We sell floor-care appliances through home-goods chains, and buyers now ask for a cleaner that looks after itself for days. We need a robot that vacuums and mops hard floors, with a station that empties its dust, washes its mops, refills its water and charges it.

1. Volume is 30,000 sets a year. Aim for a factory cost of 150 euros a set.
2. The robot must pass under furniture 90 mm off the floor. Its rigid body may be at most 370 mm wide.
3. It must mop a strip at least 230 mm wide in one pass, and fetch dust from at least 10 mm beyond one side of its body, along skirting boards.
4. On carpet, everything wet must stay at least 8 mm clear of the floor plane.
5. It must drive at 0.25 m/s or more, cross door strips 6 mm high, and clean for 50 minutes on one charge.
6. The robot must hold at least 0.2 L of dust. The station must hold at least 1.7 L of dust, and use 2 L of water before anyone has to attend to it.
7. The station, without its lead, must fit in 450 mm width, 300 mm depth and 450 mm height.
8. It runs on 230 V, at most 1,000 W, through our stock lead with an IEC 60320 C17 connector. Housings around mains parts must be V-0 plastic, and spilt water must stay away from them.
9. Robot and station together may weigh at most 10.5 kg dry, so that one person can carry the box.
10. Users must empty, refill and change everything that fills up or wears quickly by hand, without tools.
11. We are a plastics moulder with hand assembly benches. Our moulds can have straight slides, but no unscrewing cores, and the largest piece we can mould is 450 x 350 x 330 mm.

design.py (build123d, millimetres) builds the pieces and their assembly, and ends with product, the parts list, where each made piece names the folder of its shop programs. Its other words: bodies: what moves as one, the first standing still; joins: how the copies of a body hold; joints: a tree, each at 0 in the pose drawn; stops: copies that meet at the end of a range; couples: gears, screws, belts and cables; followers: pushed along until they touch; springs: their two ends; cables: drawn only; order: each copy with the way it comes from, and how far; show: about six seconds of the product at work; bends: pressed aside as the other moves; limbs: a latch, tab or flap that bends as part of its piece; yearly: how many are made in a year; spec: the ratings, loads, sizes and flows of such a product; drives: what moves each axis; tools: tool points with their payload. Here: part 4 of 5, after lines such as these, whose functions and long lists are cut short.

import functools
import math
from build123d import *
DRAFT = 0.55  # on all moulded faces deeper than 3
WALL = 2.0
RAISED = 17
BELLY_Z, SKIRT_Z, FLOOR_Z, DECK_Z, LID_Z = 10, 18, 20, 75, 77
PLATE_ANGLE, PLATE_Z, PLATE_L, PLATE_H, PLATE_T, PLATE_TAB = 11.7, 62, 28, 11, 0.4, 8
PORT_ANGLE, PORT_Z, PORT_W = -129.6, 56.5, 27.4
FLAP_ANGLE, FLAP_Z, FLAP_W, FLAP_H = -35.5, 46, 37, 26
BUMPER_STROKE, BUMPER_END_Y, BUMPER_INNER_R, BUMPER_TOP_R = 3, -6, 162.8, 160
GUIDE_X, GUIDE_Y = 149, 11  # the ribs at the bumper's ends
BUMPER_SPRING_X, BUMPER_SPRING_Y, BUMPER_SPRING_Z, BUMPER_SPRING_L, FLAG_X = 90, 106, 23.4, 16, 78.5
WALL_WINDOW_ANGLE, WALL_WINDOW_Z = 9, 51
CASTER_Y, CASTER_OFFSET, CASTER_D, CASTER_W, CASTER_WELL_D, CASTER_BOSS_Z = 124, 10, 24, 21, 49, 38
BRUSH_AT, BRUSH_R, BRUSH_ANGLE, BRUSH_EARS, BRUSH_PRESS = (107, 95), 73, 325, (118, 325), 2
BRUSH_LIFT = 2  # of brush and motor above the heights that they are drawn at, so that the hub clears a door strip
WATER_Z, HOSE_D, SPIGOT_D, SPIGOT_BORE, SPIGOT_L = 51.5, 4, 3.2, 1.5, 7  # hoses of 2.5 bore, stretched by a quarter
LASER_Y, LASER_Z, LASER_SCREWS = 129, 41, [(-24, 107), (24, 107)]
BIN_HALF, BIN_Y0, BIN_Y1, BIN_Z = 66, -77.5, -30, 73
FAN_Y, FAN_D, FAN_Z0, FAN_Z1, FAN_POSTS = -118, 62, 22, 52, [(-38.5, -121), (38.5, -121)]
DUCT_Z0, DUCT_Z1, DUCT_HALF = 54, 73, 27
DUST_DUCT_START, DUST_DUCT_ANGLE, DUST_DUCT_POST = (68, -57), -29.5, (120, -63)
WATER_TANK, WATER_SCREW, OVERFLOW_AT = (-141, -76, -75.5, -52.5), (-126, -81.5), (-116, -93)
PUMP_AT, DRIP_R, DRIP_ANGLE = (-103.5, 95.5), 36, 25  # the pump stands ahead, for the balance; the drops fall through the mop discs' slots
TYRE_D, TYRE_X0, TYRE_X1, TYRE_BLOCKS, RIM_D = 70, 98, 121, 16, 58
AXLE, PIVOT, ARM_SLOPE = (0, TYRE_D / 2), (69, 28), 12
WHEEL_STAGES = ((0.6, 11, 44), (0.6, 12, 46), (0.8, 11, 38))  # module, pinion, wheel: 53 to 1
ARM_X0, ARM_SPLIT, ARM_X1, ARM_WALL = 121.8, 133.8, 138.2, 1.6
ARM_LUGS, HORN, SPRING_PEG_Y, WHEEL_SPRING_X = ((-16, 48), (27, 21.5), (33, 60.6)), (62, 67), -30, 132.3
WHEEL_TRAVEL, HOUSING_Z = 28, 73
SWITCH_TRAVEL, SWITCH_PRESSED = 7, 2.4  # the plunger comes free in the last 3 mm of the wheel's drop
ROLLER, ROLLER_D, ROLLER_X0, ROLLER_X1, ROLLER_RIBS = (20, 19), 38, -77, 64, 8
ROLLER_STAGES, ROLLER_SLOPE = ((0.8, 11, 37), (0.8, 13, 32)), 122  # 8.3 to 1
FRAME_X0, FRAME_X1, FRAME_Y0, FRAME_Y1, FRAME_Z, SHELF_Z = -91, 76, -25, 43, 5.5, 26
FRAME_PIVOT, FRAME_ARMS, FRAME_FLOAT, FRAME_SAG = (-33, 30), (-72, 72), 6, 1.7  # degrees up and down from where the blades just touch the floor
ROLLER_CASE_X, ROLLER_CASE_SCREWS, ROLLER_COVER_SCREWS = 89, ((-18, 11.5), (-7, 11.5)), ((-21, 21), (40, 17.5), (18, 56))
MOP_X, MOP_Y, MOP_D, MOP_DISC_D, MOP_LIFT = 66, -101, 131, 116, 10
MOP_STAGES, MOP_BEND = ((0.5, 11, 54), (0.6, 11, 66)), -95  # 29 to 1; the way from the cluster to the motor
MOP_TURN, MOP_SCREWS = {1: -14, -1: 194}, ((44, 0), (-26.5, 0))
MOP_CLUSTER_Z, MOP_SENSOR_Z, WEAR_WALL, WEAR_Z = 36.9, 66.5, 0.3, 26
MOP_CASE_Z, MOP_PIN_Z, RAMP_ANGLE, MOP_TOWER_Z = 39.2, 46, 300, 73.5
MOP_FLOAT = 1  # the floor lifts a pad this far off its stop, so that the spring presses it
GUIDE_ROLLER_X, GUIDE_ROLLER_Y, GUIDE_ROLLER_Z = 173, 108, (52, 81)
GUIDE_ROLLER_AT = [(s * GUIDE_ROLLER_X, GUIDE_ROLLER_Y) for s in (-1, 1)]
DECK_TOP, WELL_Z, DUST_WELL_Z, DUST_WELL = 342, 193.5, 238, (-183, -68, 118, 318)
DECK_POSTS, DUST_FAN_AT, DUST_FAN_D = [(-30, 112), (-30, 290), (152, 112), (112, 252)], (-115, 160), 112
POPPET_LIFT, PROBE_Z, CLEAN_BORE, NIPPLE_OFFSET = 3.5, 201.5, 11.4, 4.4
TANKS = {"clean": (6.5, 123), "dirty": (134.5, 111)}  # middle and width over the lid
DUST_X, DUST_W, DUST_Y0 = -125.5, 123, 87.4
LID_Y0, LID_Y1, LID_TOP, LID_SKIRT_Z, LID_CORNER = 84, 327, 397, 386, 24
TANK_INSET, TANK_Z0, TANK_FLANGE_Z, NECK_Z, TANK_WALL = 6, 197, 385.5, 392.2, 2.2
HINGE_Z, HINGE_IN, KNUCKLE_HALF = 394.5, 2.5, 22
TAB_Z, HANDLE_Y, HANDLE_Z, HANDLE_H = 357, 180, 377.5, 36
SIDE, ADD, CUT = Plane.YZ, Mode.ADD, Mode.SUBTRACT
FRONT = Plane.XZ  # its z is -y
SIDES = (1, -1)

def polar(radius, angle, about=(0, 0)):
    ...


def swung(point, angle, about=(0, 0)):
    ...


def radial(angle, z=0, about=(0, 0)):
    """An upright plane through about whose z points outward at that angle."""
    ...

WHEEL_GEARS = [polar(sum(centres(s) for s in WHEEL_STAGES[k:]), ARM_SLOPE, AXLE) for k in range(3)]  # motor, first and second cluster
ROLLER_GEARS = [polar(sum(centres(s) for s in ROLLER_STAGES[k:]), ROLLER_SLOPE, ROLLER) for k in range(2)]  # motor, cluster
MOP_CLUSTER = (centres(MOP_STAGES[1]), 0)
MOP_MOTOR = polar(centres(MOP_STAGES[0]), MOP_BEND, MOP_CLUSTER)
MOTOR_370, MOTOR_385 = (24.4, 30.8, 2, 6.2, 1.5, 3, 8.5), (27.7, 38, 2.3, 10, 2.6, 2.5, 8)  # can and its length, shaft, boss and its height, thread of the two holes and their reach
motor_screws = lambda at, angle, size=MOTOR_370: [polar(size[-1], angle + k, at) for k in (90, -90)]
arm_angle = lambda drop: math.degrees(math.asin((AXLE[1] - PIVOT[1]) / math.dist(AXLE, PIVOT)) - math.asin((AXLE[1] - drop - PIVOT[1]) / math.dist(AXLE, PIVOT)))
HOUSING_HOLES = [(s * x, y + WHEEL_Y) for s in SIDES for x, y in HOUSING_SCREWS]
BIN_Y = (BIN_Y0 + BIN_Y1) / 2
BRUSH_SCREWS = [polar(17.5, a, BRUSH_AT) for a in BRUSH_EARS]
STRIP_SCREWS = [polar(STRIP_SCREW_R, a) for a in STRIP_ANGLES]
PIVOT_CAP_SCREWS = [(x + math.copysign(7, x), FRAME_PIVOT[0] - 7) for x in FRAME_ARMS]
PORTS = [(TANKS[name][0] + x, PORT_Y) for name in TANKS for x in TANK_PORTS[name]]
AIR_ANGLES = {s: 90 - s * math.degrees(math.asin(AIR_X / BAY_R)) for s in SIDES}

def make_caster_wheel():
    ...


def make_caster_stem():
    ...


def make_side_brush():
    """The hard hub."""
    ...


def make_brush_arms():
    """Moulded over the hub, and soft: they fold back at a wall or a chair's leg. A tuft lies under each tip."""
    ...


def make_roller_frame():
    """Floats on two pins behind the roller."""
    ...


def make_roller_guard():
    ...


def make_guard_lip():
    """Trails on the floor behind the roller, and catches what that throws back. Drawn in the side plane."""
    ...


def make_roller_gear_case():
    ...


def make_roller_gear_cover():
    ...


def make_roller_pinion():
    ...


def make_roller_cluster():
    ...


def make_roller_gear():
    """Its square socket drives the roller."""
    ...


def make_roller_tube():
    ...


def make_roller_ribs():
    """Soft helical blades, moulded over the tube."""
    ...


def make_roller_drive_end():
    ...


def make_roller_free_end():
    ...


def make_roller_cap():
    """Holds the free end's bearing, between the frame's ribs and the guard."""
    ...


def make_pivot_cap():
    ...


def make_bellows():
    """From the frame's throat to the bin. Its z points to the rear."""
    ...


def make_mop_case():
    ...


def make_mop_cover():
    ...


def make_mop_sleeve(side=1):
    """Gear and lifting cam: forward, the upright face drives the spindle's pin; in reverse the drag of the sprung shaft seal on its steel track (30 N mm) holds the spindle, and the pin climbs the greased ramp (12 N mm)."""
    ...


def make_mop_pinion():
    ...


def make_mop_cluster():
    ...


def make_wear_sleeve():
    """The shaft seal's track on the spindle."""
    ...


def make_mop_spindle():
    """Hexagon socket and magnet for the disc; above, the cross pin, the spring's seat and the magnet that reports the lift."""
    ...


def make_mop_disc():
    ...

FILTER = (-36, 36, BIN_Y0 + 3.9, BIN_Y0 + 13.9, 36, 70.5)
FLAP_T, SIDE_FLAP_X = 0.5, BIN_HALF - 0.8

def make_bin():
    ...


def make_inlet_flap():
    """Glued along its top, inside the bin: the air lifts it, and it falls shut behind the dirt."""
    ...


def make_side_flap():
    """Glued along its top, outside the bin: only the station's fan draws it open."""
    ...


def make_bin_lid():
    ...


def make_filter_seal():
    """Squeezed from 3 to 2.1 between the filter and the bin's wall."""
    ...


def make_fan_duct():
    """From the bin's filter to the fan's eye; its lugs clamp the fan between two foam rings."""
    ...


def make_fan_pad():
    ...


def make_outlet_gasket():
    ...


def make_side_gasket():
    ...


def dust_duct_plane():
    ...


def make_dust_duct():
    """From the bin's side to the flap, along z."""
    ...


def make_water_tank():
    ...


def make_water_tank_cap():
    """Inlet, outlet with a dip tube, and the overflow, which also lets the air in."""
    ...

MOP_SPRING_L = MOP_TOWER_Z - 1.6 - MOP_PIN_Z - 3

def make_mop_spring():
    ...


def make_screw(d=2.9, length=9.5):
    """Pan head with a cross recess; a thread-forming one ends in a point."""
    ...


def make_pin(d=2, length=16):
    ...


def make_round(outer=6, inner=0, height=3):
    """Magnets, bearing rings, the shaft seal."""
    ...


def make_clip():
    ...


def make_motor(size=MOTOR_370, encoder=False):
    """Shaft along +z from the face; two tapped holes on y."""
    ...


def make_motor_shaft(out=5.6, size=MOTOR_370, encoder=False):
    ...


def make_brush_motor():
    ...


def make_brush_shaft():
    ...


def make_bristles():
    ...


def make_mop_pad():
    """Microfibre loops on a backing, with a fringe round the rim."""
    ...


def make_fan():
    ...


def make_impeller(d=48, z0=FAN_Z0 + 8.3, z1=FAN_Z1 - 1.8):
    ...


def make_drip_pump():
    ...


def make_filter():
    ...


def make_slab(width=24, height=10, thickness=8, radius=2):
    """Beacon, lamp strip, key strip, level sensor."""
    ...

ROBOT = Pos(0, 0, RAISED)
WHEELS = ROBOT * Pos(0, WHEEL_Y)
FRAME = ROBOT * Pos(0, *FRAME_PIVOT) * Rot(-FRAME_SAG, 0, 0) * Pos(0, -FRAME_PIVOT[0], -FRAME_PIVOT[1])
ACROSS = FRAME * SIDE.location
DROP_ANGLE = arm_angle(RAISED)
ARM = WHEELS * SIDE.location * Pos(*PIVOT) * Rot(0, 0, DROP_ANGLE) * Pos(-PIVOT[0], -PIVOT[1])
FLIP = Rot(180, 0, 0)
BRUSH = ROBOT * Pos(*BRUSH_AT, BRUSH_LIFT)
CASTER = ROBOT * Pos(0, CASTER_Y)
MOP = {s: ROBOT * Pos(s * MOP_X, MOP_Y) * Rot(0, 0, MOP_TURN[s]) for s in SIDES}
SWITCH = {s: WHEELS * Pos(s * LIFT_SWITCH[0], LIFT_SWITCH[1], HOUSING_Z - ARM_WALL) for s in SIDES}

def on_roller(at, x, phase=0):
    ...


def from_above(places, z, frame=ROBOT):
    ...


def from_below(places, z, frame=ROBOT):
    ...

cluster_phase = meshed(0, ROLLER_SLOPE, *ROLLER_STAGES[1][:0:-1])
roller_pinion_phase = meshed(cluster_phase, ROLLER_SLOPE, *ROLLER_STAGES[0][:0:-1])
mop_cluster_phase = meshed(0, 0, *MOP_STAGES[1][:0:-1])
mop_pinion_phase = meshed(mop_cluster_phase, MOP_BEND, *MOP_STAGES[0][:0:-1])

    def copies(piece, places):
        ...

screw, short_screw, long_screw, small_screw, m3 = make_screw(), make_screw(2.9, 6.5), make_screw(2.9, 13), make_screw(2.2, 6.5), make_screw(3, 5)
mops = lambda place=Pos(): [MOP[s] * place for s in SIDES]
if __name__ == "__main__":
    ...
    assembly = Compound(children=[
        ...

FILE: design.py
        CASTER * Pos(0, CASTER_OFFSET, CASTER_D / 2) * Rot(0, 90, 0) * make_caster_wheel(),  # Caster wheel-1
        CASTER * Pos(-15, CASTER_OFFSET, CASTER_D / 2) * Rot(0, 90, 0) * make_pin(3, 30),  # Caster axle-1
        CASTER * make_caster_stem(),  # Caster stem-1
        CASTER * Pos(0, 0, CASTER_BOSS_Z + 0.2) * make_clip(),  # Caster clip-1
        BRUSH * make_brush_motor(),  # Brush motor-1
        BRUSH * Rot(0, 0, BRUSH_ANGLE) * make_brush_shaft(),  # Brush motor shaft-1
        BRUSH * Rot(0, 0, BRUSH_ANGLE) * make_side_brush(),  # Side brush-1
        BRUSH * Rot(0, 0, BRUSH_ANGLE) * make_brush_arms(),  # Brush arms-1
        *copies(make_bristles(), [BRUSH * Rot(0, 0, BRUSH_ANGLE + 120 * k) for k in range(3)]),  # Bristles
        BRUSH * Pos(0, 0, 5.6) * make_round(6, 0, 3),  # Brush magnet-1
        *copies(screw, from_above(BRUSH_SCREWS, 31 + BRUSH_LIFT)),  # Brush motor screw

        FRAME * make_roller_frame(),  # Roller frame-1
        FRAME * make_roller_guard(),  # Roller guard-1
        ACROSS * make_guard_lip(),  # Guard lip-1
        ACROSS * make_roller_gear_case(),  # Roller gear case-1
        ACROSS * make_roller_gear_cover(),  # Roller gear cover-1
        on_roller(ROLLER_GEARS[0], FRAME_X1, ROLLER_SLOPE) * make_motor(MOTOR_385),  # Roller motor-1
        on_roller(ROLLER_GEARS[0], FRAME_X1) * make_motor_shaft(11.6, MOTOR_385),  # Roller motor rotor-1
        *copies(make_screw(2.5, 5), [on_roller(at, FRAME_X1 + WALL) for at in motor_screws(ROLLER_GEARS[0], ROLLER_SLOPE, MOTOR_385)]),  # Roller motor screw
        on_roller(ROLLER_GEARS[0], 83.5, roller_pinion_phase) * make_roller_pinion(),  # Roller pinion-1
        on_roller(ROLLER_GEARS[1], 87.1, cluster_phase) * FLIP * make_roller_cluster(),  # Roller cluster-1
        on_roller(ROLLER_GEARS[1], FRAME_X1 + 0.2) * make_pin(2, 14),  # Roller gear pin-1
        on_roller(ROLLER, 0) * make_roller_gear(),  # Roller gear-1
        on_roller(ROLLER, FRAME_X1 - 3) * make_round(19, 13, 5),  # Roller bearing-1
        on_roller(ROLLER, FRAME_X1 - 3) * make_round(12.9, 10, 5),  # Roller bearing ring-1
        *copies(screw, [on_roller(at, FRAME_X1 + WALL) for at in ROLLER_CASE_SCREWS]),  # Gear case screw
        *copies(small_screw, [on_roller(at, ROLLER_CASE_X + ARM_WALL) for at in ROLLER_COVER_SCREWS]),  # Gear cover screw

        on_roller(ROLLER, 0) * make_roller_tube(),  # Roller tube-1
        on_roller(ROLLER, 0) * make_roller_ribs(),  # Roller ribs-1
        on_roller(ROLLER, ROLLER_X1) * make_roller_drive_end(),  # Roller drive end-1
        on_roller(ROLLER, ROLLER_X0) * FLIP * make_roller_free_end(),  # Roller free end-1
        FRAME * Pos(ROLLER_X0, *ROLLER) * radial(180).location * make_roller_cap(),  # Roller cap-1
        on_roller(ROLLER, ROLLER_X0 - 6) * make_round(9, 5.7, 4),  # Cap bearing-1
        on_roller(ROLLER, ROLLER_X0 - 6) * make_round(5.6, 4, 4),  # Cap bearing ring-1
        *copies(make_pin(3, 12), [on_roller(FRAME_PIVOT, x - 6 + math.copysign(3.8, x)) for x in FRAME_ARMS]),  # Frame pin
        *copies(make_pivot_cap(), from_above(PIVOT_CAP_SCREWS, FRAME_PIVOT[1] + 1.6)),  # Pivot cap
        *copies(screw, from_above(PIVOT_CAP_SCREWS, FRAME_PIVOT[1] + 1.6 + WALL)),  # Pivot cap screw
        FRAME * FRONT.location * make_bellows(),  # Bellows-1

        *copies(make_mop_case(), mops()),  # Mop case
        *copies(make_mop_cover(), mops()),  # Mop cover
        MOP[1] * make_mop_sleeve(1),  # Right mop sleeve-1
        MOP[-1] * make_mop_sleeve(-1),  # Left mop sleeve-1
        *copies(make_motor(), mops(Pos(*MOP_MOTOR, MOP_CASE_Z + WALL) * Rot(0, 0, MOP_BEND) * FLIP)),  # Mop motor
        *copies(make_motor_shaft(7), mops(Pos(*MOP_MOTOR, MOP_CASE_Z + WALL) * FLIP)),  # Mop motor shaft
        *copies(m3, [place for s in SIDES for place in from_below(motor_screws(MOP_MOTOR, MOP_BEND), MOP_CASE_Z, MOP[s])]),  # Mop motor screw
        *copies(make_mop_pinion(), mops(Pos(*MOP_MOTOR, 34.2) * Rot(0, 0, mop_pinion_phase))),  # Mop pinion
        *copies(make_mop_cluster(), mops(Pos(*MOP_CLUSTER, MOP_CLUSTER_Z) * Rot(0, 0, mop_cluster_phase) * FLIP)),  # Mop cluster
        *copies(make_pin(), mops(Pos(*MOP_CLUSTER, 25))),  # Mop gear pin
        *copies(make_round(24, 18, 5), mops(Pos(0, 0, 25)) + mops(Pos(0, 0, MOP_CASE_Z - WALL))),  # Mop bearing
        *copies(make_round(17.9, 15, 5), mops(Pos(0, 0, 25)) + mops(Pos(0, 0, MOP_CASE_Z - WALL))),  # Mop bearing ring
        *copies(make_round(22, 9.6, 4), mops(Pos(0, 0, FLOOR_Z))),  # Mop seal
        *copies(make_mop_spindle(), mops()),  # Mop spindle
        *copies(make_wear_sleeve(), mops()),  # Wear sleeve
        *copies(make_round(4, 0, 3), mops(Pos(0, 0, MOP_PIN_Z + 3))),  # Lift magnet
        *copies(make_round(4.4, 0, 5), mops(Pos(0, 0, MOP_SENSOR_Z))),  # Mop sensor
        *copies(make_pin(2, 12), mops(Pos(-4.9, 0, MOP_PIN_Z) * Rot(0, 90, 0))),  # Mop pin
        *copies(make_round(5, 0, 3), mops(Pos(0, 0, 28))),  # Mop magnet
        *copies(make_mop_spring(), mops(Pos(0, 0, MOP_PIN_Z + 3))),  # Mop spring
        *copies(make_mop_disc(), mops()),  # Mop disc
        *copies(short_screw, mops(Pos(0, 0, 25.6))),  # Keeper screw
        *copies(make_mop_pad(), mops()),  # Mop pad
        *copies(long_screw, [place for s in SIDES for place in from_above(MOP_SCREWS, MOP_CASE_Z + WALL, MOP[s])]),  # Mop drive screw

        ROBOT * make_bin(),  # Bin-1
        ROBOT * make_bin_lid(),  # Bin lid-1
        ROBOT * Pos(0, BIN_Y1 - 1.6, BIN_Z) * Rot(-DRAFT, 0, 0) * Pos(0, 0, -BIN_Z) * FRONT.location * make_inlet_flap(),  # Inlet flap-1
        ROBOT * Pos(SIDE_FLAP_X, 0) * SIDE.location * make_side_flap(),  # Side flap-1
        ROBOT * make_filter(),  # Filter-1
        ROBOT * Pos(0, FILTER[2], 0) * FRONT.location * make_filter_seal(),  # Filter seal-1
        ROBOT * Pos(0, FAN_Y) * make_fan(),  # Suction fan-1
        ROBOT * Pos(0, FAN_Y) * make_impeller(),  # Suction fan rotor-1
        *copies(make_fan_pad(), [ROBOT * Pos(0, FAN_Y, z) for z in (FLOOR_Z - 0.5, FAN_Z1 - 0.3)]),  # Fan pad
        ROBOT * make_fan_duct(),  # Fan duct-1
        ROBOT * Pos(0, BIN_Y0 + 1, 0) * FRONT.location * make_outlet_gasket(),  # Outlet gasket-1
        ROBOT * dust_duct_plane().location * make_dust_duct(),  # Dust duct-1
        ROBOT * Pos(DUST_DUCT_START[0] - 3, DUST_DUCT_START[1], FLAP_Z) * SIDE.location * make_side_gasket(),  # Side gasket-1
        *copies(screw, from_above(FAN_POSTS, DUCT_Z0 + 2.4) + from_above([DUST_DUCT_POST], LASER_Z + 2.4)),  # Duct screw
        ROBOT * make_water_tank(),  # Water tank-1
        ROBOT * make_water_tank_cap(),  # Water tank cap-1
        ROBOT * Pos(WATER_TANK[1] - 10, -64, WATER_Z + 1.6) * make_slab(12, 18, 3),  # Water sensor-1
        ROBOT * Pos(*PUMP_AT) * make_drip_pump(),  # Drip pump-1
    ])


# ================================================================ product
def each(name, count):
    return [f"{name}-{k}" for k in range(1, count + 1)]


def one(*names, number=1):
    return [f"{name}-{number}" for name in names]


def share(name, count, number):
    """The copies of a piece that belong to the unit of that number, among several like ones."""
    return each(name, count * number)[-count:]


def made(material, finish, *names, **more):
    return {name: {"folder": name.lower().replace(" ", "_"), "material": material, "finish": finish, **more} for name in names}


def standard(size, *names):
    return {name: {"bought": size} for name in names}


def unit(sold_as, finish, material, **grams):
    return {name.replace("_", " "): {"bought": sold_as, "finish": finish, "material": material, "grams": mass} for name, mass in grams.items()}


def joined(how, *pairs):
    """Each pair is a copy or a list of copies, and the copy that holds them."""
    return [[copy, holder, how] for held, holder in pairs for copy in ([held] if isinstance(held, str) else held)]


def point(place, x=0, y=0, z=0):
    return [round(v, 3) for v in (place * Pos(x, y, z)).position]


def joint(kind, name, on, at, axis, span=None, **more):
    return {"name": name, "type": kind, "on": on, "moves": name, "at": list(at), "axis": list(axis), **({"range": span} if span else {}), **more}


def gears(follows, drive, teeth, other, between):
    return {"follows": follows, "drive": drive, "ratio": -teeth / other, "between": between}


def put(copies, way=None, travel=70, **more):
    return {"put": [copies] if isinstance(copies, str) else copies, **({"from": list(way), "travel": travel} if way else {}), **more}


def group(name, way, travel, *steps, **more):
    return [{"group": name, "steps": list(steps)}, put("@" + name, way, travel, **more)]


UP, DOWN, RIGHT, LEFT, AHEAD, BEHIND = (0, 0, 1), (0, 0, -1), (1, 0, 0), (-1, 0, 0), (0, 1, 0), (0, -1, 0)
toward = lambda angle: [round(v, 5) for v in (*polar(1, angle), 0)]
WHITE, GREY, DARK, BLACK, BLUE, STEEL = "#f1eff2 plastic", "#8f8d90 plastic", "#2b2a2c plastic", "#141416 plastic", "#1b9be0 plastic", "zinc steel"
PAIRS = ((1, 1, "right"), (2, -1, "left"))  # copy number, side, name
CONTAINERS = ((1, "clean"), (2, "dirty"))
RUN_OUT, DUST_LID_OPEN, LID_OPEN, LATCH_OPEN, CATCH_OPEN, HANDLE_OVER = 300, 95, 91, 196, 2.5, 186
RIDE, HANGING = -DROP_ANGLE, arm_angle(WHEEL_TRAVEL) - DROP_ANGLE
RIDING = {"right arm": RIDE, "left arm": RIDE}
FLOATING = RAMP_ANGLE * MOP_FLOAT / MOP_LIFT
SWITCH_RANGE, POPPET_RANGE = [-SWITCH_PRESSED, SWITCH_TRAVEL - SWITCH_PRESSED], [-POPPET_LIFT, 6.5 - POPPET_LIFT]
BLADES_BENT = 0.6  # degrees by which the floor lifts the roller's frame off its stop, so that its weight presses the blades in by 1 mm
OUTSIDE = {**RIDING, "roller frame": BLADES_BENT, "right mop lift": FLOATING, "left mop lift": -FLOATING, "robot.slide": RUN_OUT}
HOOD_LIFT = 120
wheel_turn = lambda mm: round(360 * mm / (math.pi * TYRE_D))
motor_threads = lambda size: [{"male": False, "d": size[5], "pitch": {2.5: 0.45, 3: 0.5}[size[5]], "from": [0, s * size[6], 0], "to": [0, s * size[6], -4]} for s in SIDES]
in_frame = lambda way, length=1: [round(v * length, 5) for v in (0, *swung(way[1:], -FRAME_SAG))]

pieces = {
    **made("ABS", WHITE, "Chassis", "Bottom cover", "Top shell", "Lid", "Key pad", "Bumper", "Bumper strip", "Fill port",
           "Right wheel housing", "Left wheel housing", "Wheel hub", "Caster cup", "Roller frame", "Roller guard", "Roller gear case", "Pivot cap"),
    **made("PA6-GF30", WHITE, "Right wheel arm", "Left wheel arm"),
    **made("PA6", WHITE, "Right arm cover", "Left arm cover", "Roller gear cover", "Mop spindle"),
    **made("ABS", GREY, "Roller tube", "Roller drive end", "Roller free end", "Roller cap", "Fan duct", "Dust duct", "Water tank", "Water tank cap", "Riser"),
    **made("ABS", DARK, "Mop case", "Mop cover", "Mop disc", "Wash tray", "Bag holder", "Dust box", "Dust lid", "Clean tank", "Dirty tank", "Clean lid", "Dirty lid",
           "Clean handle", "Dirty handle", "Latch"),
    **made("ABS V0", WHITE, "Station shell", "Rear cover"),
    **made("ABS V0", DARK, "Plinth", "Bay liner", "Deck", "Drain head", "Dust chute", "Power box", "Fan case"),
    **made("PC", BLUE, "Light guide"),
    **made("PC V0", BLUE, "Light ring"),
    **made("PC", DARK, "Rear panel", "Wall window", "Light strip"),
    **made("PC", "clear", "Bin", "Bin lid"),
    **made("acetal (POM)", WHITE, "Wheel pinion", "First cluster", "Second cluster", "Wheel gear", "Roller pinion", "Roller cluster", "Roller gear",
           "Right mop sleeve", "Left mop sleeve", "Mop pinion", "Mop cluster", "Guide roller"),
    **made("PA6", BLACK, "Caster wheel"),
    **made("PA6", GREY, "Side brush"),
    **made("TPE", "black rubber", "Tyre"),
    **made("TPE", "grey rubber", "Roller ribs", "Guard lip"),
    **made("TPU", GREY, "Brush arms"),
    **made("stainless steel 304", "polished steel", "Wear sleeve"),
    **made("silicone", "dark grey rubber", "Refill nozzle", "Port seal"),
    **made("rubber EPDM", "black rubber", "Bellows", "Dust flap", "Clean port seal", "Inlet flap", "Side flap"),
    **made("foam", "black foam", "Fan pad", "Filter seal", "Outlet gasket", "Side gasket", "Snout gasket", "Dust fan ring", "Clean seal", "Dirty seal", "Dust seal"),  # soft, about 4 kPa when squeezed
    **made("brass C260", "#55545a nickel", "Charging plate"),
    **made("cold-heading steel C10C", STEEL, "Caster stem"),
    **made("spring steel", "steel", "Wheel spring", "Bumper spring", "Mop spring"),
    **made("FR4", "green plastic", "Main board", "Station board"),
    **standard("TAPPING 2.9x9.5", "Liner screw", "Drain screw", "Chute screw", "Blower screw", "Unit screw", "Power box screw", "Deck screw", "Shell screw", "Cover screw", "Fitting screw",
               "Board screw", "Wheel screw", "Housing screw", "Brush motor screw", "Gear case screw", "Pivot cap screw", "Duct screw", "Station board screw",
               "Rear cover screw", "Fan case screw", "Well screw"),
    **standard("TAPPING 2.9x6.5", "Keeper screw"),
    **standard("TAPPING 2.9x13", "Mop drive screw"),
    **standard("TAPPING 2.2x6.5", "Arm screw", "Spring screw", "Gear cover screw"),
    **standard("TAPPING 2.2x9.5", "Strip screw"),
    **standard("ISO7045 M3x5", "Wheel motor screw", "Mop motor screw"),  # with a locking patch
    **standard("ISO7045 M2.5x5", "Roller motor screw"),  # with a locking patch
    **unit("knurled dowel pin 2x16", "steel", "stainless steel 304", Hinge_pin=0.4, Gear_pin=0.4, Mop_gear_pin=0.4),
    **unit("knurled dowel pin 2x14", "steel", "stainless steel 304", Roller_gear_pin=0.35),
    **unit("knurled dowel pin 2x12", "steel", "stainless steel 304", Mop_pin=0.3),
    **unit("knurled dowel pin 3x12", "steel", "stainless steel 304", Frame_pin=0.7),
    **unit("knurled dowel pin 3x30", "steel", "stainless steel 304", Caster_axle=1.7),
    **unit("knurled pin 4x8 with flat head", "blackened steel", "stainless steel 304", Handle_pin=0.9),
    **unit("knurled dowel pin 3x40", "steel", "stainless steel 304", Guide_roller_pin=2.2, Arm_pin=2.2),
    **standard("ISO7089 M2.5", "Spring washer"),  # keeps the spring's hook on its peg
    **standard("DIN6799 4", "Caster clip"),
    **unit("sealed ball bearing 688-2RS 8x16x5", "steel", "bearing steel 100Cr6", Wheel_bearing=2.6, Wheel_bearing_ring=1.2),
    **unit("sealed ball bearing 684-2RS 4x9x4", "steel", "bearing steel 100Cr6", Cap_bearing=0.7, Cap_bearing_ring=0.3),
    **unit("sealed ball bearing 6800-2RS 10x19x5", "steel", "bearing steel 100Cr6", Roller_bearing=3.6, Roller_bearing_ring=1.6),
    **standard("BEARING 6802", "Mop bearing", "Mop bearing ring"),
    **standard("MAGNET 6x3", "Shell magnet", "Brush magnet"),
    **standard("MAGNET 6x1", "Lid magnet"),
    **standard("MAGNET 5x3", "Mop magnet"),
    **standard("MAGNET 4x3", "Lift magnet"),
    **unit("370 brushed DC motor 14.4 V 4 W with knurled shaft and Hall encoder", STEEL, "steel", Wheel_motor=56, Wheel_motor_rotor=2),
    **unit("385 brushed DC motor 14.4 V 12 W with knurled shaft", STEEL, "steel", Roller_motor=72, Roller_motor_rotor=1.6),
    **unit("370 brushed DC motor 14.4 V 5 W with knurled shaft", STEEL, "steel", Mop_motor=54, Mop_motor_shaft=1),
    **unit("side brush gear motor 14.4 V 2 W 180 rpm", GREY, "steel", Brush_motor=44, Brush_motor_shaft=6),
    **unit("brushless suction fan motor 14.4 V 30 W with driver", BLACK, "PBT", Suction_fan=105, Suction_fan_rotor=25),
    **unit("laser scanner 5 V 1.5 W with brushless motor", BLACK, "PC", Laser=38, Laser_head=17),
    **unit("vacuum motor 230 V 800 W with thermal fuse", STEEL, "steel", Dust_fan=620, Dust_fan_rotor=230),
    **unit("lithium-ion pack 4S2P 18650 14.4 V 5200 mAh with protection and thermistor", BLUE, "lithium-ion cells", Battery=390),
    **unit("infrared cliff sensor 3.3 V", BLACK, "PC", Cliff_sensor=2),
    **unit("slotted light barrier 3.3 V", BLACK, "PC", Bumper_sensor=1),
    **unit("ultrasonic carpet sensor 3.3 V", GREY, "aluminium", Carpet_sensor=4),
    **unit("infrared wall sensor 3.3 V", BLACK, "PC", Wall_sensor=3),
    **unit("infrared docking receiver and sender 3.3 V", BLACK, "PC", Dock_receiver=2),
    **unit("potted Hall switch 3.3 V", BLACK, "PBT", Mop_sensor=0.3),
    **unit("capacitive level sensor 3.3 V", BLACK, "ABS", Water_sensor=1),
    **unit("duckbill check valve 9 mm", "clear silicone", "silicone", Fill_valve=0.2),
    **unit("plunger detector switch 30 V 0.1 A, 7 mm travel", BLACK, "PBT", Lift_switch=0.9, Lift_switch_plunger=0.1),
    **unit("loudspeaker 8 ohm 1 W in its box", BLACK, "ABS", Speaker=8),
    **unit("peristaltic pump with two outlets 14.4 V 1 W", GREY, "ABS", Drip_pump=28),
    **unit("pleated HEPA filter 72 x 35 x 10", WHITE, "paper", Filter=7),
    **unit("tuft of nylon bristles", GREY, "PA6", Bristles=0.4),
    **unit("microfibre mop pad 131 with self-adhesive hook-and-loop sheet", "#9b9598 fabric", "fabric", Mop_pad=16),
    **unit("radial shaft seal 10x22x4 NBR with garter spring", "black rubber", "rubber NBR", Mop_seal=2),
    **unit("power supply 100-240 V to 20 V 3.25 A with fuse and fan relay", GREY, "PC", Power_supply=190),
    **unit("diaphragm water pump 20 V 5 W", GREY, "ABS", Water_pump=70),
    **unit("diaphragm vacuum pump 20 V 5 W with 8 kPa relief", GREY, "ABS", Air_pump=70),
    **unit("double solenoid valve 20 V 2 W, both outlets normally closed", GREY, "PA6", Water_valve=50),
    **unit("hose tee with 4 mm socket", "clear silicone", "silicone", Hose_tee=1),
    **unit("warm-air blower 20 V 12 W with PTC heater and thermal fuse", BLACK, "PBT", Drying_blower=32),
    **unit("sprung charging contact 24 V 3 A, 4 mm travel", "nickel", "brass", Spring_contact=4),
    **unit("infrared docking beacon and receiver 5 V", BLACK, "PC", Beacon=3),
    **unit("blue LED strip 5 V 0.5 W", WHITE, "FR4", Lamp_strip=4),
    **unit("touch key strip with four LEDs 5 V", BLACK, "FR4", Key_strip=6),
    **unit("capacitive level sensor 5 V", BLACK, "ABS", Tank_sensor=3),
    **unit("appliance inlet IEC 60320 C18 250 V 10 A, snap-in", BLACK, "PA6", Mains_inlet=6),
    **unit("sprung poppet valve with strainer, 15 mm socket", WHITE, "ABS", Outlet_valve=4, Outlet_poppet=0.6),
    **unit("barbed hose nipple 4 mm", WHITE, "ABS", Hose_nipple=0.2),
    **unit("split grommet for a hole of 11.5", "black rubber", "rubber EPDM", Grommet=0.7),
    **unit("slotted light barrier 5 V", BLACK, "PC", Bag_sensor=1),
    **unit("washable filter sponge 29 x 22 x 13", "black foam", "foam", Drain_filter=0.3),
    **unit("washable motor filter 52 x 48 x 8", "black foam", "foam", Motor_filter=0.7),
    **unit("exhaust filter of foam and fleece 102 x 76 x 6", "grey foam", "foam", Exhaust_filter=4),
    **unit("float valve with splash guard, 11 mm socket", WHITE, "ABS", Float_valve=6),
    **unit("fleece dust bag 2 L with self-closing slide collar", "white fabric", "fabric", Dust_bag=28),
}
pieces |= {"Chute gasket": pieces["Fan pad"]}
pieces["Bristles"]["flexible"] = True
for name, size in {"Wheel motor": MOTOR_370, "Mop motor": MOTOR_370, "Roller motor": MOTOR_385}.items():
    pieces[name]["threads"] = motor_threads(size)

bodies = {
    "station": ["Plinth-1"],
    "robot": one("Chassis", "Bottom cover", "Top shell", "Light guide", "Key pad", "Rear panel", "Dock receiver", "Fill port", "Dust flap", "Carpet sensor", "Wall sensor", "Speaker", "Laser",
                 "Battery", "Main board", "Right wheel housing", "Left wheel housing", "Brush motor", "Suction fan", "Fan duct", "Outlet gasket", "Dust duct", "Side gasket", "Water tank",
                 "Water tank cap", "Water sensor", "Fill valve", "Drip pump")
    + [copy for name, count in {"Charging plate": 2, "Shell magnet": 4, "Shell screw": 6, "Cover screw": 10, "Bumper spring": 2, "Bumper sensor": 2, "Cliff sensor": 4, "Fitting screw": 5,
                                "Board screw": 4, "Wheel spring": 2, "Spring screw": 2, "Spring washer": 2, "Lift switch": 2, "Housing screw": len(HOUSING_HOLES), "Brush motor screw": 2, "Pivot cap": 2, "Pivot cap screw": 2,
                                "Mop case": 2, "Mop cover": 2, "Mop motor": 2, "Mop motor screw": 4, "Mop bearing": 4, "Mop seal": 2, "Mop spring": 2, "Mop drive screw": 4, "Fan pad": 2,
                                "Mop gear pin": 2, "Mop sensor": 2, "Duct screw": 3}.items() for copy in each(name, count)],
    "lid": ["Lid-1", *each("Lid magnet", 4)],
    "bin": one("Bin", "Bin lid", "Filter", "Filter seal", "Inlet flap", "Side flap"),
    "bumper": one("Bumper", "Bumper strip", "Wall window") + each("Strip screw", len(STRIP_SCREWS)),
    "caster": one("Caster cup", "Caster axle", "Caster stem", "Caster clip"),
    "caster wheel": ["Caster wheel-1"],
    "side brush": one("Brush motor shaft", "Side brush", "Brush arms", "Brush magnet") + each("Bristles", 3),
    "roller frame": one("Roller frame", "Roller guard", "Guard lip", "Roller gear case", "Roller gear cover", "Roller motor", "Roller gear pin", "Roller bearing", "Roller cap", "Cap bearing", "Bellows")
    + each("Roller motor screw", 2) + each("Gear case screw", 2) + each("Gear cover screw", 3) + each("Frame pin", 2),
    "roller": one("Roller gear", "Roller bearing ring", "Roller tube", "Roller ribs", "Roller drive end", "Roller free end", "Cap bearing ring"),
    "roller cluster": ["Roller cluster-1"],
    "roller rotor": one("Roller motor rotor", "Roller pinion"),
    "laser": ["Laser head-1"],
    "suction fan": ["Suction fan rotor-1"],
    "dust fan": ["Dust fan rotor-1"],
    "dust lid": ["Dust lid-1"],
    "outlet valve": ["Outlet poppet-1"],
}
joints = [
    # the robot drives anywhere on its wheels and docks backward
    joint("turn-slide", "robot", "station", (0, 0, RAISED), (0, -RUN_OUT, -RAISED), {"slide": [0, RUN_OUT], "turn": [-180, 180]}, about=list(UP), lifts_off=True, comes_out=True, after=OUTSIDE),
    joint("slide", "lid", "robot", point(ROBOT, z=LID_Z), UP, [0, 90], lifts_off=True, comes_out=True, after=OUTSIDE),
    joint("slide", "bin", "robot", point(ROBOT, 0, BIN_Y, BIN_Z), UP, [0, 60], lifts_off=True, comes_out=True, after={**OUTSIDE, "lid": 90}),
    joint("slide", "bumper", "robot", point(ROBOT, 0, GUIDE_Y, FLOOR_Z), BEHIND, [0, BUMPER_STROKE]),
    joint("hinge", "caster", "robot", point(CASTER, z=CASTER_BOSS_Z - 3), UP),
    joint("hinge", "caster wheel", "caster", point(CASTER, 0, CASTER_OFFSET, CASTER_D / 2), RIGHT),
    joint("hinge", "side brush", "robot", point(BRUSH, z=FLOOR_Z), UP, after=OUTSIDE),
    joint("hinge", "roller frame", "robot", point(ACROSS, *FRAME_PIVOT), RIGHT, [0, FRAME_SAG + FRAME_FLOAT], after=RIDING),
    joint("hinge", "roller", "roller frame", point(ACROSS, *ROLLER), RIGHT),
    joint("hinge", "roller cluster", "roller frame", point(ACROSS, *ROLLER_GEARS[1], 83), RIGHT),
    joint("hinge", "roller rotor", "roller frame", point(ACROSS, *ROLLER_GEARS[0], FRAME_X1), RIGHT),
    joint("hinge", "laser", "robot", point(ROBOT, 0, LASER_Y, 50), UP),
    joint("hinge", "suction fan", "robot", point(ROBOT, 0, FAN_Y, FAN_Z0 + 5), UP),
    joint("hinge", "dust fan", "station", (*DUST_FAN_AT, DUST_WELL_Z - 30), UP),
    # shut, its barb holds it; open, it leans on its heel
    joint("hinge", "dust lid", "station", (DUST_X, LID_Y1 - HINGE_IN, HINGE_Z), LEFT, [0, DUST_LID_OPEN], holds_by="hand", after={"dust catch": CATCH_OPEN}),
]
stops = [{"joint": "bumper", "at": at, "between": ["Bumper-1", "Chassis-1"]} for at in (0, BUMPER_STROKE)]
stops += [{"joint": "roller frame", "at": at, "between": ["Roller frame-1", "Chassis-1"]} for at in (0, FRAME_SAG + FRAME_FLOAT)]
couples = [gears("roller cluster", "roller", *ROLLER_STAGES[1][:0:-1], ["Roller cluster-1", "Roller gear-1"]),
           gears("roller rotor", "roller cluster", *ROLLER_STAGES[0][:0:-1], ["Roller pinion-1", "Roller cluster-1"])]
drives = [{"joint": "roller", "by": one("Roller motor", "Roller motor rotor"), "rated": 0.08, "peak": 0.25, "speed": 7200},
          {"joint": "side brush", "by": one("Brush motor", "Brush motor shaft"), "rated": 0.05, "peak": 0.12, "speed": 1080},
          {"joint": "laser", "by": one("Laser", "Laser head"), "rated": 0.002, "peak": 0.005, "speed": 2160},
          {"joint": "suction fan", "by": one("Suction fan", "Suction fan rotor"), "rated": 0.012, "peak": 0.02, "speed": 108000},
          {"joint": "dust fan", "by": one("Dust fan", "Dust fan rotor"), "rated": 0.15, "peak": 0.3, "speed": 180000}]
springs = []
joins = joined("press", (each("Guide roller pin", 2), "Plinth-1"), ("Refill nozzle-1", "Bay liner-1"), ("Hose tee-1", "Water valve-1"),
               (each("Port seal", 2) + ["Grommet-1"], "Deck-1"), ("Drain filter-1", "Drain head-1"), (share("Hinge pin", 2, 5), "Dust box-1"),
               (one("Caster stem", "Caster axle"), "Caster cup-1"), (each("Frame pin", 2), "Roller frame-1"), (one("Roller gear pin", "Roller bearing"), "Roller gear case-1"),
               ("Roller pinion-1", "Roller motor rotor-1"), ("Roller bearing ring-1", "Roller gear-1"),
               ("Cap bearing-1", "Roller cap-1"), ("Cap bearing ring-1", "Roller free end-1"))
joins += joined("glue", (one("Light strip", "Lamp strip"), "Light ring-1"), (one("Snout gasket", "Chute gasket"), "Dust chute-1"), (each("Dust fan ring", 2), "Dust fan-1"),
                (each("Tank sensor", 2) + one("Clean port seal", "Hose nipple", "Bag holder"), "Deck-1"), ("Tank sensor-3", "Plinth-1"), ("Bag sensor-1", "Bag holder-1"), ("Exhaust filter-1", "Fan case-1"),
                (one("Dust seal", "Key strip"), "Dust box-1"), (each("Lid magnet", 4), "Lid-1"), ("Dust flap-1", "Top shell-1"),
                (each("Charging plate", 2) + ["Dock receiver-1"], "Rear panel-1"), ("Bellows-1", "Roller frame-1"), (each("Fan pad", 2), "Suction fan-1"), (one("Fan pad", "Carpet sensor", "Drip pump"), "Chassis-1"),
                (each("Cliff sensor", 4) + each("Bumper sensor", 2), "Chassis-1"),
                ("Filter seal-1", "Filter-1"), ("Outlet gasket-1", "Fan duct-1"), ("Side gasket-1", "Dust duct-1"), ("Key pad-1", "Light guide-1"), ("Light ring-1", "Station shell-1"),
                (one("Light guide", "Rear panel") + each("Shell magnet", 4), "Top shell-1"), ("Wall window-1", "Bumper-1"),
                (one("Roller drive end", "Roller free end"), "Roller tube-1"), (each("Spring contact", 2) + ["Beacon-1"], "Bay liner-1"))
joins += joined("glue", (one("Inlet flap", "Side flap"), "Bin-1"), ("Guard lip-1", "Roller guard-1"), ("Water sensor-1", "Water tank cap-1")) + joined("press", ("Fill valve-1", "Fill port-1"))
joins += joined("glue", (each("Bristles", 3), "Brush arms-1"))  # the tufts are melted into the arms
joins += joined("glue", ("Side brush-1", "Brush magnet-1")) + joined("magnet", ("Brush magnet-1", "Brush motor shaft-1"))  # the brush pulls off by hand
joins += joined("glue", ("Deck-1", "Station shell-1"))  # a bead of sealant all round, so that a spill runs over the rim and not inside
joins += joined("weld", ("Dust box-1", "Deck-1"), ("Fill port-1", "Top shell-1"), ("Water tank cap-1", "Water tank-1"))
joins += joined("rests", ("Wash tray-1", "Plinth-1"), ("Filter-1", "Bin-1"), (one("Motor filter", "Dust bag"), "Deck-1"))
joins += joined("snap", ("Roller guard-1", "Roller frame-1"), ("Bin lid-1", "Bin-1"), ("Mains inlet-1", "Rear cover-1")) + joined("overmould", ("Roller ribs-1", "Roller tube-1"), ("Brush arms-1", "Side brush-1"))
wheel_steps, mop_steps, tank_steps = [], [], []

for n, side, hand in PAIRS:
    own = lambda *names: one(*names, number=n)
    arm, cover, housing, sleeve = (f"{hand.title()} {name}-1" for name in ("wheel arm", "arm cover", "wheel housing", "mop sleeve"))
    out, inward = (side, 0, 0), (-side, 0, 0)
    on_arm_at = lambda at: point(ARM, *at, side * ARM_SPLIT)
    lower, upper = ([f"Mop bearing-{k}", f"Mop bearing ring-{k}"] for k in (n, n + 2))
    bodies |= {
        f"{hand} arm": [arm, cover, *own("Wheel motor", "Wheel bearing", "Arm pin"), *share("Wheel motor screw", 2, n), *share("Gear pin", 2, n), *share("Arm screw", 3, n)],
        f"{hand} wheel": own("Wheel gear", "Wheel bearing ring", "Wheel hub", "Tyre", "Wheel screw"),
        f"{hand} second cluster": own("Second cluster"),
        f"{hand} first cluster": own("First cluster"),
        f"{hand} wheel rotor": own("Wheel motor rotor", "Wheel pinion"),
        f"{hand} lift switch": own("Lift switch plunger"),
        f"{hand} mop": [sleeve, lower[1], upper[1]],
        f"{hand} mop lift": own("Mop spindle", "Wear sleeve", "Lift magnet", "Mop pin", "Mop magnet", "Mop disc", "Keeper screw", "Mop pad"),
        f"{hand} mop cluster": own("Mop cluster"),
        f"{hand} mop pinion": own("Mop motor shaft", "Mop pinion"),
        f"{hand} guide roller": [f"Guide roller-{3 - n}"],
    }
    joints += [
        joint("hinge", f"{hand} arm", "robot", point(ARM, *PIVOT, side * 114), RIGHT, [RIDE, HANGING], lifted=True),
        joint("hinge", f"{hand} wheel", f"{hand} arm", on_arm_at(AXLE), RIGHT),
        *(joint("hinge", f"{hand} {name}", f"{hand} arm", on_arm_at(at), RIGHT) for name, at in zip(("wheel rotor", "first cluster", "second cluster"), WHEEL_GEARS)),
        joint("slide", f"{hand} lift switch", "robot", point(SWITCH[side], z=-8), UP, SWITCH_RANGE),
        joint("hinge", f"{hand} mop", "robot", point(MOP[side], z=33), UP),
        joint("screw", f"{hand} mop lift", f"{hand} mop", point(MOP[side], z=MOP_PIN_Z), UP, sorted((0, side * RAMP_ANGLE)), pitch=side * MOP_LIFT * 360 / RAMP_ANGLE),
        joint("hinge", f"{hand} mop cluster", "robot", point(MOP[side], *MOP_CLUSTER, 33), UP),
        joint("hinge", f"{hand} mop pinion", "robot", point(MOP[side], *MOP_MOTOR, MOP_CASE_Z), UP),
        joint("hinge", f"{hand} guide roller", "station", (*GUIDE_ROLLER_AT[2 - n], GUIDE_ROLLER_Z[0]), UP),
    ]
    stops += [{"joint": f"{hand} arm", "at": RIDE, "between": [arm, housing]}, {"joint": f"{hand} arm", "at": HANGING, "between": [arm, "Chassis-1"]}]
    stops += [{"joint": f"{hand} lift switch", "at": at, "between": own("Lift switch plunger", "Lift switch")} for at in SWITCH_RANGE]
    stops += [{"joint": f"{hand} mop lift", "at": at, "between": [*own("Mop pin"), sleeve]} for at in (0, side * RAMP_ANGLE)]
    couples += [gears(f"{hand} second cluster", f"{hand} wheel", *WHEEL_STAGES[2][:0:-1], own("Second cluster", "Wheel gear")),
                gears(f"{hand} first cluster", f"{hand} second cluster", *WHEEL_STAGES[1][:0:-1], own("First cluster", "Second cluster")),
                gears(f"{hand} wheel rotor", f"{hand} first cluster", *WHEEL_STAGES[0][:0:-1], own("Wheel pinion", "First cluster")),
                gears(f"{hand} mop cluster", f"{hand} mop", *MOP_STAGES[1][:0:-1], [*own("Mop cluster"), sleeve]),
                gears(f"{hand} mop pinion", f"{hand} mop cluster", *MOP_STAGES[0][:0:-1], own("Mop pinion", "Mop cluster"))]
    drives += [{"joint": f"{hand} wheel", "by": own("Wheel motor", "Wheel motor rotor"), "rated": 0.25, "peak": 0.55, "speed": 480},
               {"joint": f"{hand} mop", "by": own("Mop motor", "Mop motor shaft"), "rated": 0.2, "peak": 0.4, "speed": 1080}]
    springs += [
        {"copy": f"Wheel spring-{n}", "from": ["robot", point(WHEELS, side * WHEEL_SPRING_X, SPRING_PEG_Y, HORN[1])], "to": [f"{hand} arm", point(ARM, *HORN, side * WHEEL_SPRING_X)]},
        {"copy": f"Bumper spring-{n}", **{end: [body, point(ROBOT, side * BUMPER_SPRING_X, BUMPER_SPRING_Y + length, BUMPER_SPRING_Z)] for end, body, length in (("from", "robot", 0), ("to", "bumper", BUMPER_SPRING_L))}},
        {"copy": f"Mop spring-{n}", "from": [f"{hand} mop lift", point(MOP[side], z=MOP_PIN_Z + 3)], "to": ["robot", point(MOP[side], z=MOP_PIN_Z + 3 + MOP_SPRING_L)]},
    ]
    joins += joined("press", (own("Wheel bearing", "Arm pin") + share("Gear pin", 2, n), arm), own("Wheel pinion", "Wheel motor rotor"), own("Wheel bearing ring", "Wheel gear"),
                    ([lower[0], *own("Mop seal", "Mop gear pin")], f"Mop case-{n}"), (upper[0], f"Mop cover-{n}"), ([lower[1], upper[1]], sleeve),
                    own("Mop pinion", "Mop motor shaft"), own("Mop pin", "Mop spindle"))
    joins += joined("magnet", own("Keeper screw", "Mop magnet")) + joined("glue", (own("Lift switch"), housing), own("Mop sensor", "Mop cover"),
                                                                         (own("Mop magnet", "Lift magnet", "Wear sleeve"), f"Mop spindle-{n}")) + joined("overmould", own("Tyre", "Wheel hub"))
    joins += joined("glue", own("Mop pad", "Mop disc"))  # only the hook sheet is glued, and the pad peels off it
    wheel_steps += [
        *group(f"{hand} wheel unit", UP, 90, put(arm), put(own("Wheel bearing", "Wheel bearing ring"), out), put(own("Wheel motor", "Wheel motor rotor"), inward),
               put(share("Wheel motor screw", 2, n) + share("Gear pin", 2, n) + own("Arm pin"), out), *(put(copy, out) for copy in own("Wheel pinion", "First cluster", "Second cluster", "Wheel gear")),
               put(cover, out), put(share("Arm screw", 3, n), out), *group(f"{hand} wheel", inward, 50, put(own("Wheel hub")), put(own("Tyre"), in_place="poured")), put(own("Wheel screw"), inward)),
        *group(f"{hand} housing", UP, 70, put(housing), put(own("Lift switch", "Lift switch plunger"), DOWN), put(own("Wheel spring"), DOWN), put(own("Spring washer"), DOWN), put(own("Spring screw"), DOWN)),
    ]
    mop_steps += group(f"{hand} mop drive", UP, 60, put(own("Mop case")), put(own("Mop seal"), DOWN), put(lower + own("Mop gear pin"), UP), put(sleeve, UP), put(own("Mop cluster"), UP),
                       *group(f"{hand} spindle", UP, 60, put(own("Mop spindle")), put(own("Mop magnet", "Wear sleeve"), DOWN), put(own("Lift magnet"), UP), put(own("Mop pin"), toward(MOP_TURN[side]), 20)),
                       put(own("Mop spring"), UP),
                       *group(f"{hand} mop cover", UP, 50, put(own("Mop cover")), put(upper, DOWN), put(own("Mop motor", "Mop motor shaft"), UP), put(share("Mop motor screw", 2, n), DOWN),
                              put(own("Mop pinion"), DOWN), put(own("Mop sensor"), UP)))

for n, name in CONTAINERS:
    tank, lid, seal, handle = (f"{name.title()} {part}-1" for part in ("tank", "lid", "seal", "handle"))
    x, rear, front, pivots = TANKS[name][0], share("Hinge pin", 2, 2 * n - 1), share("Hinge pin", 2, 2 * n), share("Handle pin", 2, n)
    fittings, traps = (["Outlet valve-1"], []) if name == "clean" else (each("Riser", 2), ["Float valve-1"])
    bodies |= {f"{name} tank": [tank, *rear, *pivots, *fittings, *traps], f"{name} lid": [lid, seal], f"{name} latch": [f"Latch-{n}", *front], f"{name} handle": [handle]}
    joints += [
        joint("slide", f"{name} tank", "station", (x, HANDLE_Y, DECK_TOP), UP, [0, 180], lifts_off=True, comes_out=True),
        # shut, the seal's push keeps the latch under its ledge by friction; open, lid and handle lie on their stops
        joint("hinge", f"{name} lid", f"{name} tank", (x, LID_Y1 - HINGE_IN, HINGE_Z), LEFT, [0, LID_OPEN], holds_by="hand", after={f"{name} latch": 45}),
        joint("hinge", f"{name} latch", f"{name} lid", (x, LID_Y0 + HINGE_IN, HINGE_Z), LEFT, [0, LATCH_OPEN], holds_by="hand"),
        joint("hinge", f"{name} handle", f"{name} tank", (x, HANDLE_Y, HANDLE_Z), RIGHT, [0, HANDLE_OVER], holds_by="hand"),
    ]
    joins += joined("press", (rear + pivots, tank), (front, f"Latch-{n}")) + joined("glue", (seal, lid), (fittings, tank), (traps, "Riser-2"))
    tank_steps += group(f"{name} tank", UP, 200, put(tank), put(fittings + ["Outlet poppet-1"] * (name == "clean"), UP, 210), *(put(trap, UP) for trap in traps), *group(f"{name} lid", UP, 30, put(lid), put(seal, DOWN)), put(f"Latch-{n}", BEHIND, 20),
                        put([rear[0], front[0]], RIGHT), put([rear[1], front[1]], LEFT), put(handle, AHEAD, 180), put(pivots[0], RIGHT), put(pivots[1], LEFT))

joints += [joint("slide", "outlet valve", "clean tank", (*PORTS[0], TANK_Z0 + 20), UP, POPPET_RANGE)]
stops += [{"joint": "outlet valve", "at": at, "between": ["Outlet poppet-1", end]} for at, end in zip(POPPET_RANGE, one("Clean tank", "Outlet valve"))]
roller_steps = group("roller unit", UP, 70, put("Roller frame-1"), put("Frame pin-1", LEFT), put("Frame pin-2", RIGHT), put("Bellows-1", in_frame(BEHIND)),
                     *group("roller drive", RIGHT, 60, put("Roller gear case-1"), put(one("Roller bearing", "Roller bearing ring"), RIGHT), put(one("Roller motor", "Roller motor rotor"), LEFT),
                            put(each("Roller motor screw", 2) + one("Roller gear pin", "Roller gear"), RIGHT), put("Roller cluster-1", RIGHT), put("Roller pinion-1", RIGHT)),
                     put(each("Gear case screw", 2), RIGHT), put("Roller gear cover-1", RIGHT), put(each("Gear cover screw", 3), RIGHT),
                     *group("roller", None, 0, put("Roller tube-1"), put("Roller ribs-1", in_place="poured"), put("Roller drive end-1", RIGHT), put("Roller free end-1", LEFT),
                            *group("roller cap", LEFT, 20, put("Roller cap-1"), put(one("Cap bearing", "Cap bearing ring"), RIGHT)), path=[[-4.5, 0, 0], in_frame(DOWN, 45)]),
                     put("Roller guard-1", in_frame(DOWN)), put("Guard lip-1", in_frame(DOWN)))
robot_steps = group(
    "robot", None, 0, put("Chassis-1"), put(each("Cliff sensor", 4) + each("Bumper sensor", 2) + one("Carpet sensor", "Drip pump"), UP), *roller_steps, *wheel_steps, put(each("Housing screw", len(HOUSING_HOLES)), UP),
    *group("caster", DOWN, 45, put("Caster cup-1"), put("Caster stem-1", DOWN), put("Caster wheel-1", DOWN), put("Caster axle-1", RIGHT)), put("Caster clip-1", BEHIND, 10),
    put(each("Pivot cap", 2), UP), put(each("Pivot cap screw", 2), UP), put(one("Brush motor", "Brush motor shaft"), UP), put(each("Brush motor screw", 2), UP),
    *mop_steps, put(each("Mop drive screw", 4), UP),
    *group("suction fan", UP, 70, put(one("Suction fan", "Suction fan rotor")), put("Fan pad-1", DOWN), put("Fan pad-2", UP)),
    *group("fan duct", UP, 40, put("Fan duct-1"), put("Outlet gasket-1", AHEAD)), *group("dust duct", UP, 60, put("Dust duct-1"), put("Side gasket-1", LEFT)), put(each("Duct screw", 3), UP),
    *group("water tank", UP, 70, put("Water tank-1"), put("Water tank cap-1", UP), put("Water sensor-1", UP)), put(one("Laser", "Laser head"), UP), put(one("Wall sensor", "Speaker"), UP), put(each("Fitting screw", 5), UP),
    put("Main board-1", UP), put(each("Board screw", 4), UP), put("Battery-1", DOWN), put("Bottom cover-1", DOWN), put(each("Cover screw", 10), DOWN),
    *group("bumper", UP, 70, put("Bumper-1"), put("Wall window-1", toward(WALL_WINDOW_ANGLE + 180), 20)), put(each("Bumper spring", 2), UP), put("Bumper strip-1", DOWN), put(each("Strip screw", len(STRIP_SCREWS)), DOWN),
    *group("top shell", UP, 70, put("Top shell-1"), put(each("Shell magnet", 4), UP), put("Light guide-1", DOWN), put("Key pad-1", UP),
           *group("rear panel", AHEAD, 30, put("Rear panel-1"), put("Charging plate-1", toward(PLATE_ANGLE - 90), 20), put("Charging plate-2", toward(-PLATE_ANGLE - 90), 20), put("Dock receiver-1", AHEAD)),
           put("Fill port-1", toward(PORT_ANGLE), 30), put("Fill valve-1", toward(PORT_ANGLE), 30), put("Dust flap-1", toward(FLAP_ANGLE + 180), 30)), put(each("Shell screw", 6), UP),
    *group("bin", UP, 70, put("Bin-1"), put("Inlet flap-1", path=[[0, -8, 0], [0, 0, 60]]), put("Side flap-1", RIGHT, 20),
           *group("filter", UP, 70, put("Filter-1"), put("Filter seal-1", BEHIND)), put("Bin lid-1", UP)), *group("lid", UP, 20, put("Lid-1"), put(each("Lid magnet", 4), DOWN)),
    *group("side brush", DOWN, 20, put("Side brush-1"), put("Brush arms-1", in_place="poured"), put("Brush magnet-1", DOWN), put(each("Bristles", 3), DOWN)),
    *(step for n, _, hand in PAIRS for step in group(f"{hand} mop", DOWN, 35, put(f"Mop disc-{n}"), put(f"Keeper screw-{n}", UP), put(f"Mop pad-{n}", DOWN))),
    path=[[0, 0, 1], [0, -RUN_OUT, 0]])
order = [
    put("Plinth-1"), put(each("Guide roller pin", 2) + ["Wash tray-1"], UP), put(each("Guide roller", 2), UP), put("Tank sensor-3", UP),
    *group("bay", UP, 100, put("Bay liner-1"), put("Drain head-1", DOWN), put(each("Drain screw", 2), UP, 100), put("Drain filter-1", DOWN, 20), put("Refill nozzle-1", toward(PORT_ANGLE), 40),
           put(each("Spring contact", 2) + ["Beacon-1"], AHEAD), *(put(f"Drying blower-{n}", toward(AIR_ANGLES[side]), 30) for n, side, _ in PAIRS), put(each("Blower screw", 4), UP, 100),
           *group("chute", toward(FLAP_ANGLE + 180), 50, put("Dust chute-1"), put("Chute gasket-1", UP)), put("Chute screw-1", DOWN), put("Snout gasket-1", toward(FLAP_ANGLE), 30)),
    put(each("Liner screw", 4), UP, 100), put(one("Power supply", "Water pump", "Air pump", "Water valve", "Station board"), UP),
    put(each("Unit screw", 8) + each("Station board screw", 4), UP), put("Hose tee-1", UP), put("Power box-1", UP), put(each("Power box screw", 2), UP),
    *group("dust fan", UP, 130, put(one("Dust fan", "Dust fan rotor")), put("Dust fan ring-1", DOWN), put("Dust fan ring-2", UP)),
    *group("fan case", UP, 130, put("Fan case-1"), put("Exhaust filter-1", LEFT, 20)), put(each("Fan case screw", 2), UP, 130),
    # the hood's leads are plugged into the board while it hangs HOOD_LIFT up; its three hoses are pushed on afterwards, through the hatch
    *group("hood", UP, 200, put("Station shell-1"), put("Light ring-1", AHEAD), put("Light strip-1", BEHIND), put("Lamp strip-1", AHEAD),
           *group("deck", UP, 180, put("Deck-1"), put(each("Port seal", 2) + one("Clean port seal", "Grommet"), UP, 180), put("Tank sensor-1", DOWN, 150), put(["Tank sensor-2", "Hose nipple-1"], DOWN),
                  *group("bag holder", UP, 130, put("Bag holder-1"), put("Bag sensor-1", RIGHT, 20)), put("Dust box-1", UP), put(one("Dust seal", "Key strip"), UP))),
    put(each("Deck screw", 4) + each("Well screw", 2), UP, 220), *group("rear cover", AHEAD, 50, put("Rear cover-1"), put("Mains inlet-1", AHEAD)), put(each("Rear cover screw", 6), AHEAD),
    put("Motor filter-1", UP, 170), put("Dust bag-1", UP, 170), put("Dust lid-1", UP), put("Hinge pin-9", RIGHT, 30), put("Hinge pin-10", LEFT, 30), *tank_steps, *robot_steps,
]

ROBOT_LEADS = {  # plug: diameter, height of the first bend, further corners
    "left wheel": (2.5, 76, (-92, 44, 65.7), (-92, 44, 53.7)),
    "right wheel": (2.5, 68, (92, 44, 64.7), (92, 44, 53.7)),
    "left lift": (2, 65, (-82, 36, 68), (-96, 30, 58), (-124.5, 29.5, 66), (-124.5, 36.5, 66)),
    "right lift": (2, 70, (88, 38, 58), (108, 34, 59), (124.5, 27.5, 66), (124.5, 36.5, 66)),
    "roller": (2.5, 70, (30, 3, 63), (30, -5, 56), (38, -5, 56)),
    "fan": (2.5, 67, (-109, -62, 66), (-67, -77, 61), (-40, -91, 59), (-19, -85.1, 46), (-15.5, -91.2, 46)),
    "left mop": (2, 66, (-89, -43, 62), (-91, -72, 67), (-91, -77.3, 66), (-91, -78.3, 66)),
    "right mop": (2, 70, (92, -45, 68), (83.1, -108.8, 67), (83.1, -109.8, 67)),
    "left mop up": (1.2, 68, (-91, -43, 58), (-88, -68, 66), (-71, -94, 75), (-66, -101, 76.5), (-66, -101, 71.5)),
    "right mop up": (1.2, 71, (89, -42, 65), (89, -64, 65), (69, -96, 76), (66, -101, 75.5), (66, -101, 71.5)),
    "water level": (1.6, 70, (-67, -31, 44), (-75, -55, 53), (-74, -64, 54.6), (-80, -64, 54.6)),
    "pump": (2, 71, (-87, 113, 57), (-103.5, 111.5, 44), (-103.5, 105.5, 44)),
    "dock": (2, 70, (-68, -32, 40), (-67, -76, 44), (-54, -97, 47), (-39, -137, 53), (0, -151, 62), (0, -156, 62)),
    "left cliff": (1.6, 66, (-86, 73, 60), (-134, 74, 46), (-142, 66, 43), (-146.8, 39.3, 32), (-146.8, 39.3, 28)),
    "right cliff": (1.6, 65, (117, 81, 57), (139, 71, 47), (147, 51, 39), (146.8, 39.3, 31), (146.8, 39.3, 28)),
    "left bumper": (2, 70, (-75.3, 121, 65), (-75.3, 121, 31)),
    "right bumper": (2, 70, (75.3, 121, 65), (75.3, 121, 31)),
    "front left cliff": (2, 69, (-44.4, 145.4, 45), (-44.4, 145.4, 28)),
    "front right cliff": (2, 70, (44.4, 145.4, 40), (44.4, 145.4, 28)),
    "speaker": (1.6, 72, (94, -46, 67), (145.8, -56.8, 67), (145.8, -56.8, 61)),
    "laser": (2.5, 64, (11, 106, 72), (15.5, 102.1, 48), (10.5, 110.8, 48)),
    "carpet": (2, 70, (34, 126, 49.5), (34, 126, 26.5)),
    "brush": (2, 71, (101, 95, 70), (101, 95, 54 + BRUSH_LIFT)),
    "wall": (1.6, 65, (74, 92, 73), (132, 76, 64), (140, 68, 62), (153.5, 33, 54), (153.5, 31, 54)),
}
ROBOT_RUNS = {  # diameter, corners
    "fill hose": (HOSE_D, (-91.5, -110.6, 56.5), (-84.5, -102.1, 56.5), (-70, -110, 82), (-89, -135, 67), (-135, -86, 72), (-129, -62, 73.1), (-129, -62, 60.1)),
    "overflow hose": (HOSE_D, (-114, -62, 60.1), (-114, -62, 72.1), (-107, -84, 73), (-116, -93, 48), (-116, -93, 27)),
    "tank hose": (HOSE_D, (-99, -62, 60.1), (-99, -62, 74.1), (-88, -30, 70), (-93, 72, 72), (-108.5, 95.5, 68), (-108.5, 95.5, 57)),
    "right drip hose": (HOSE_D, (-98.5, 99.5, 57), (-98.5, 99.5, 73), (-86, 59, 65), (-77, 5, 63), (-68, -80, 49), (-32, -94, 45), (-5, -84, 37), (33.4, -85.8, 41), (33.4, -85.8, 27)),
    "left drip hose": (HOSE_D, (-98.5, 91.5, 57), (-98.5, 91.5, 63), (-83, 90, 76), (-75, 51, 58), (-93, -21, 41), (-74, -54, 58), (-68, -83, 55), (-43, -100, 60), (-33.4, -85.8, 46), (-33.4, -85.8, 27)),
    "battery plus": (2.2, (52.5, 66, 19), (60, 66, 19), (60, 66, 57)),
    "thermistor": (1.2, (52.5, 70, 19), (60, 70, 19), (60, 70, 57)),
    "battery minus": (2.2, (52.5, 74, 19), (60, 74, 19), (60, 74, 57)),
    "left charge": (1.6, (-19.2, 19, 59), (-19.2, 19, 68), (-89, -50, 57), (-106, -61, 58), (-55, -94, 62), (-31.6, -152.4, 67.6), (-32, -154.4, 67.6)),
    "right charge": (1.6, (-16.8, 19, 59), (-16.8, 19, 70), (44, -16, 65), (88, -45, 57), (89, -66, 61), (52, -97, 64), (31.6, -152.4, 67.6), (32, -154.4, 67.6)),
}
STATION_LEADS = {  # the five that end on the hood lie in loops, which let it up by HOOD_LIFT
    "supply": (3, 129, (39, 177, 175), (26, 205, 158), (26, 205, 150)),
    "water pump": (2, 134, (-19, 139, 137), (-25, 145, 138), (-25, 148, 138)),
    "air pump": (2, 135, (3, 176, 131), (-2, 268, 138), (5, 268, 138)),
    "valve": (2, 131, (2, 179, 135), (-9, 248, 140), (-15, 248, 140)),
    "left blower": (2, 133, (2, 177, 139), (-12, 209, 131), (-37, 238, 126), (-81.9, 305.3, 115.4), (-81.9, 305.3, 80.4)),
    "right blower": (2, 135, (63, 169, 163), (73, 236, 163), (81.9, 305.3, 110.4), (81.9, 305.3, 80.4)),
    "beacon": (2, 134, (1, 179, 143), (-8, 315, 123), (-8, 318.8, 107), (-8, 318.8, 86)),
    "basin level": (2, 137, (142, 178, 138), (153, 250, 111), (156, 302, 29), (153.2, 297.7, 23), (153.2, 297.7, 19)),
    "keys": (2.5, 135, (94, 113, 149), (94, 118, 173), (-42, 98, 183), (-80, 102, 242.8), (-80, 102, 391.8)),
    "lamp": (2, 134, (110, 89, 156), (116, 110, 160), (0, 92.1, 180), (0, 84.1, 180)),
    "clean level": (2, 135, (125, 119, 170), (70, 170, 189), (6.5, 149, 191), (6.5, 215, 191)),
    "dirty level": (2, 139, (170, 135, 146), (169, 192, 162), (76, 234, 187), (80.4, 260, 305.5), (80.4, 260, 307.5)),
    "bag": (1.8, 165, (-37, 105, 156), (-41, 213, 162), (-186, 311, 185), (-163, 304, 225), (-163, 304, 256), (-134, 256.8, 254), (-134, 256.8, 317)),
}
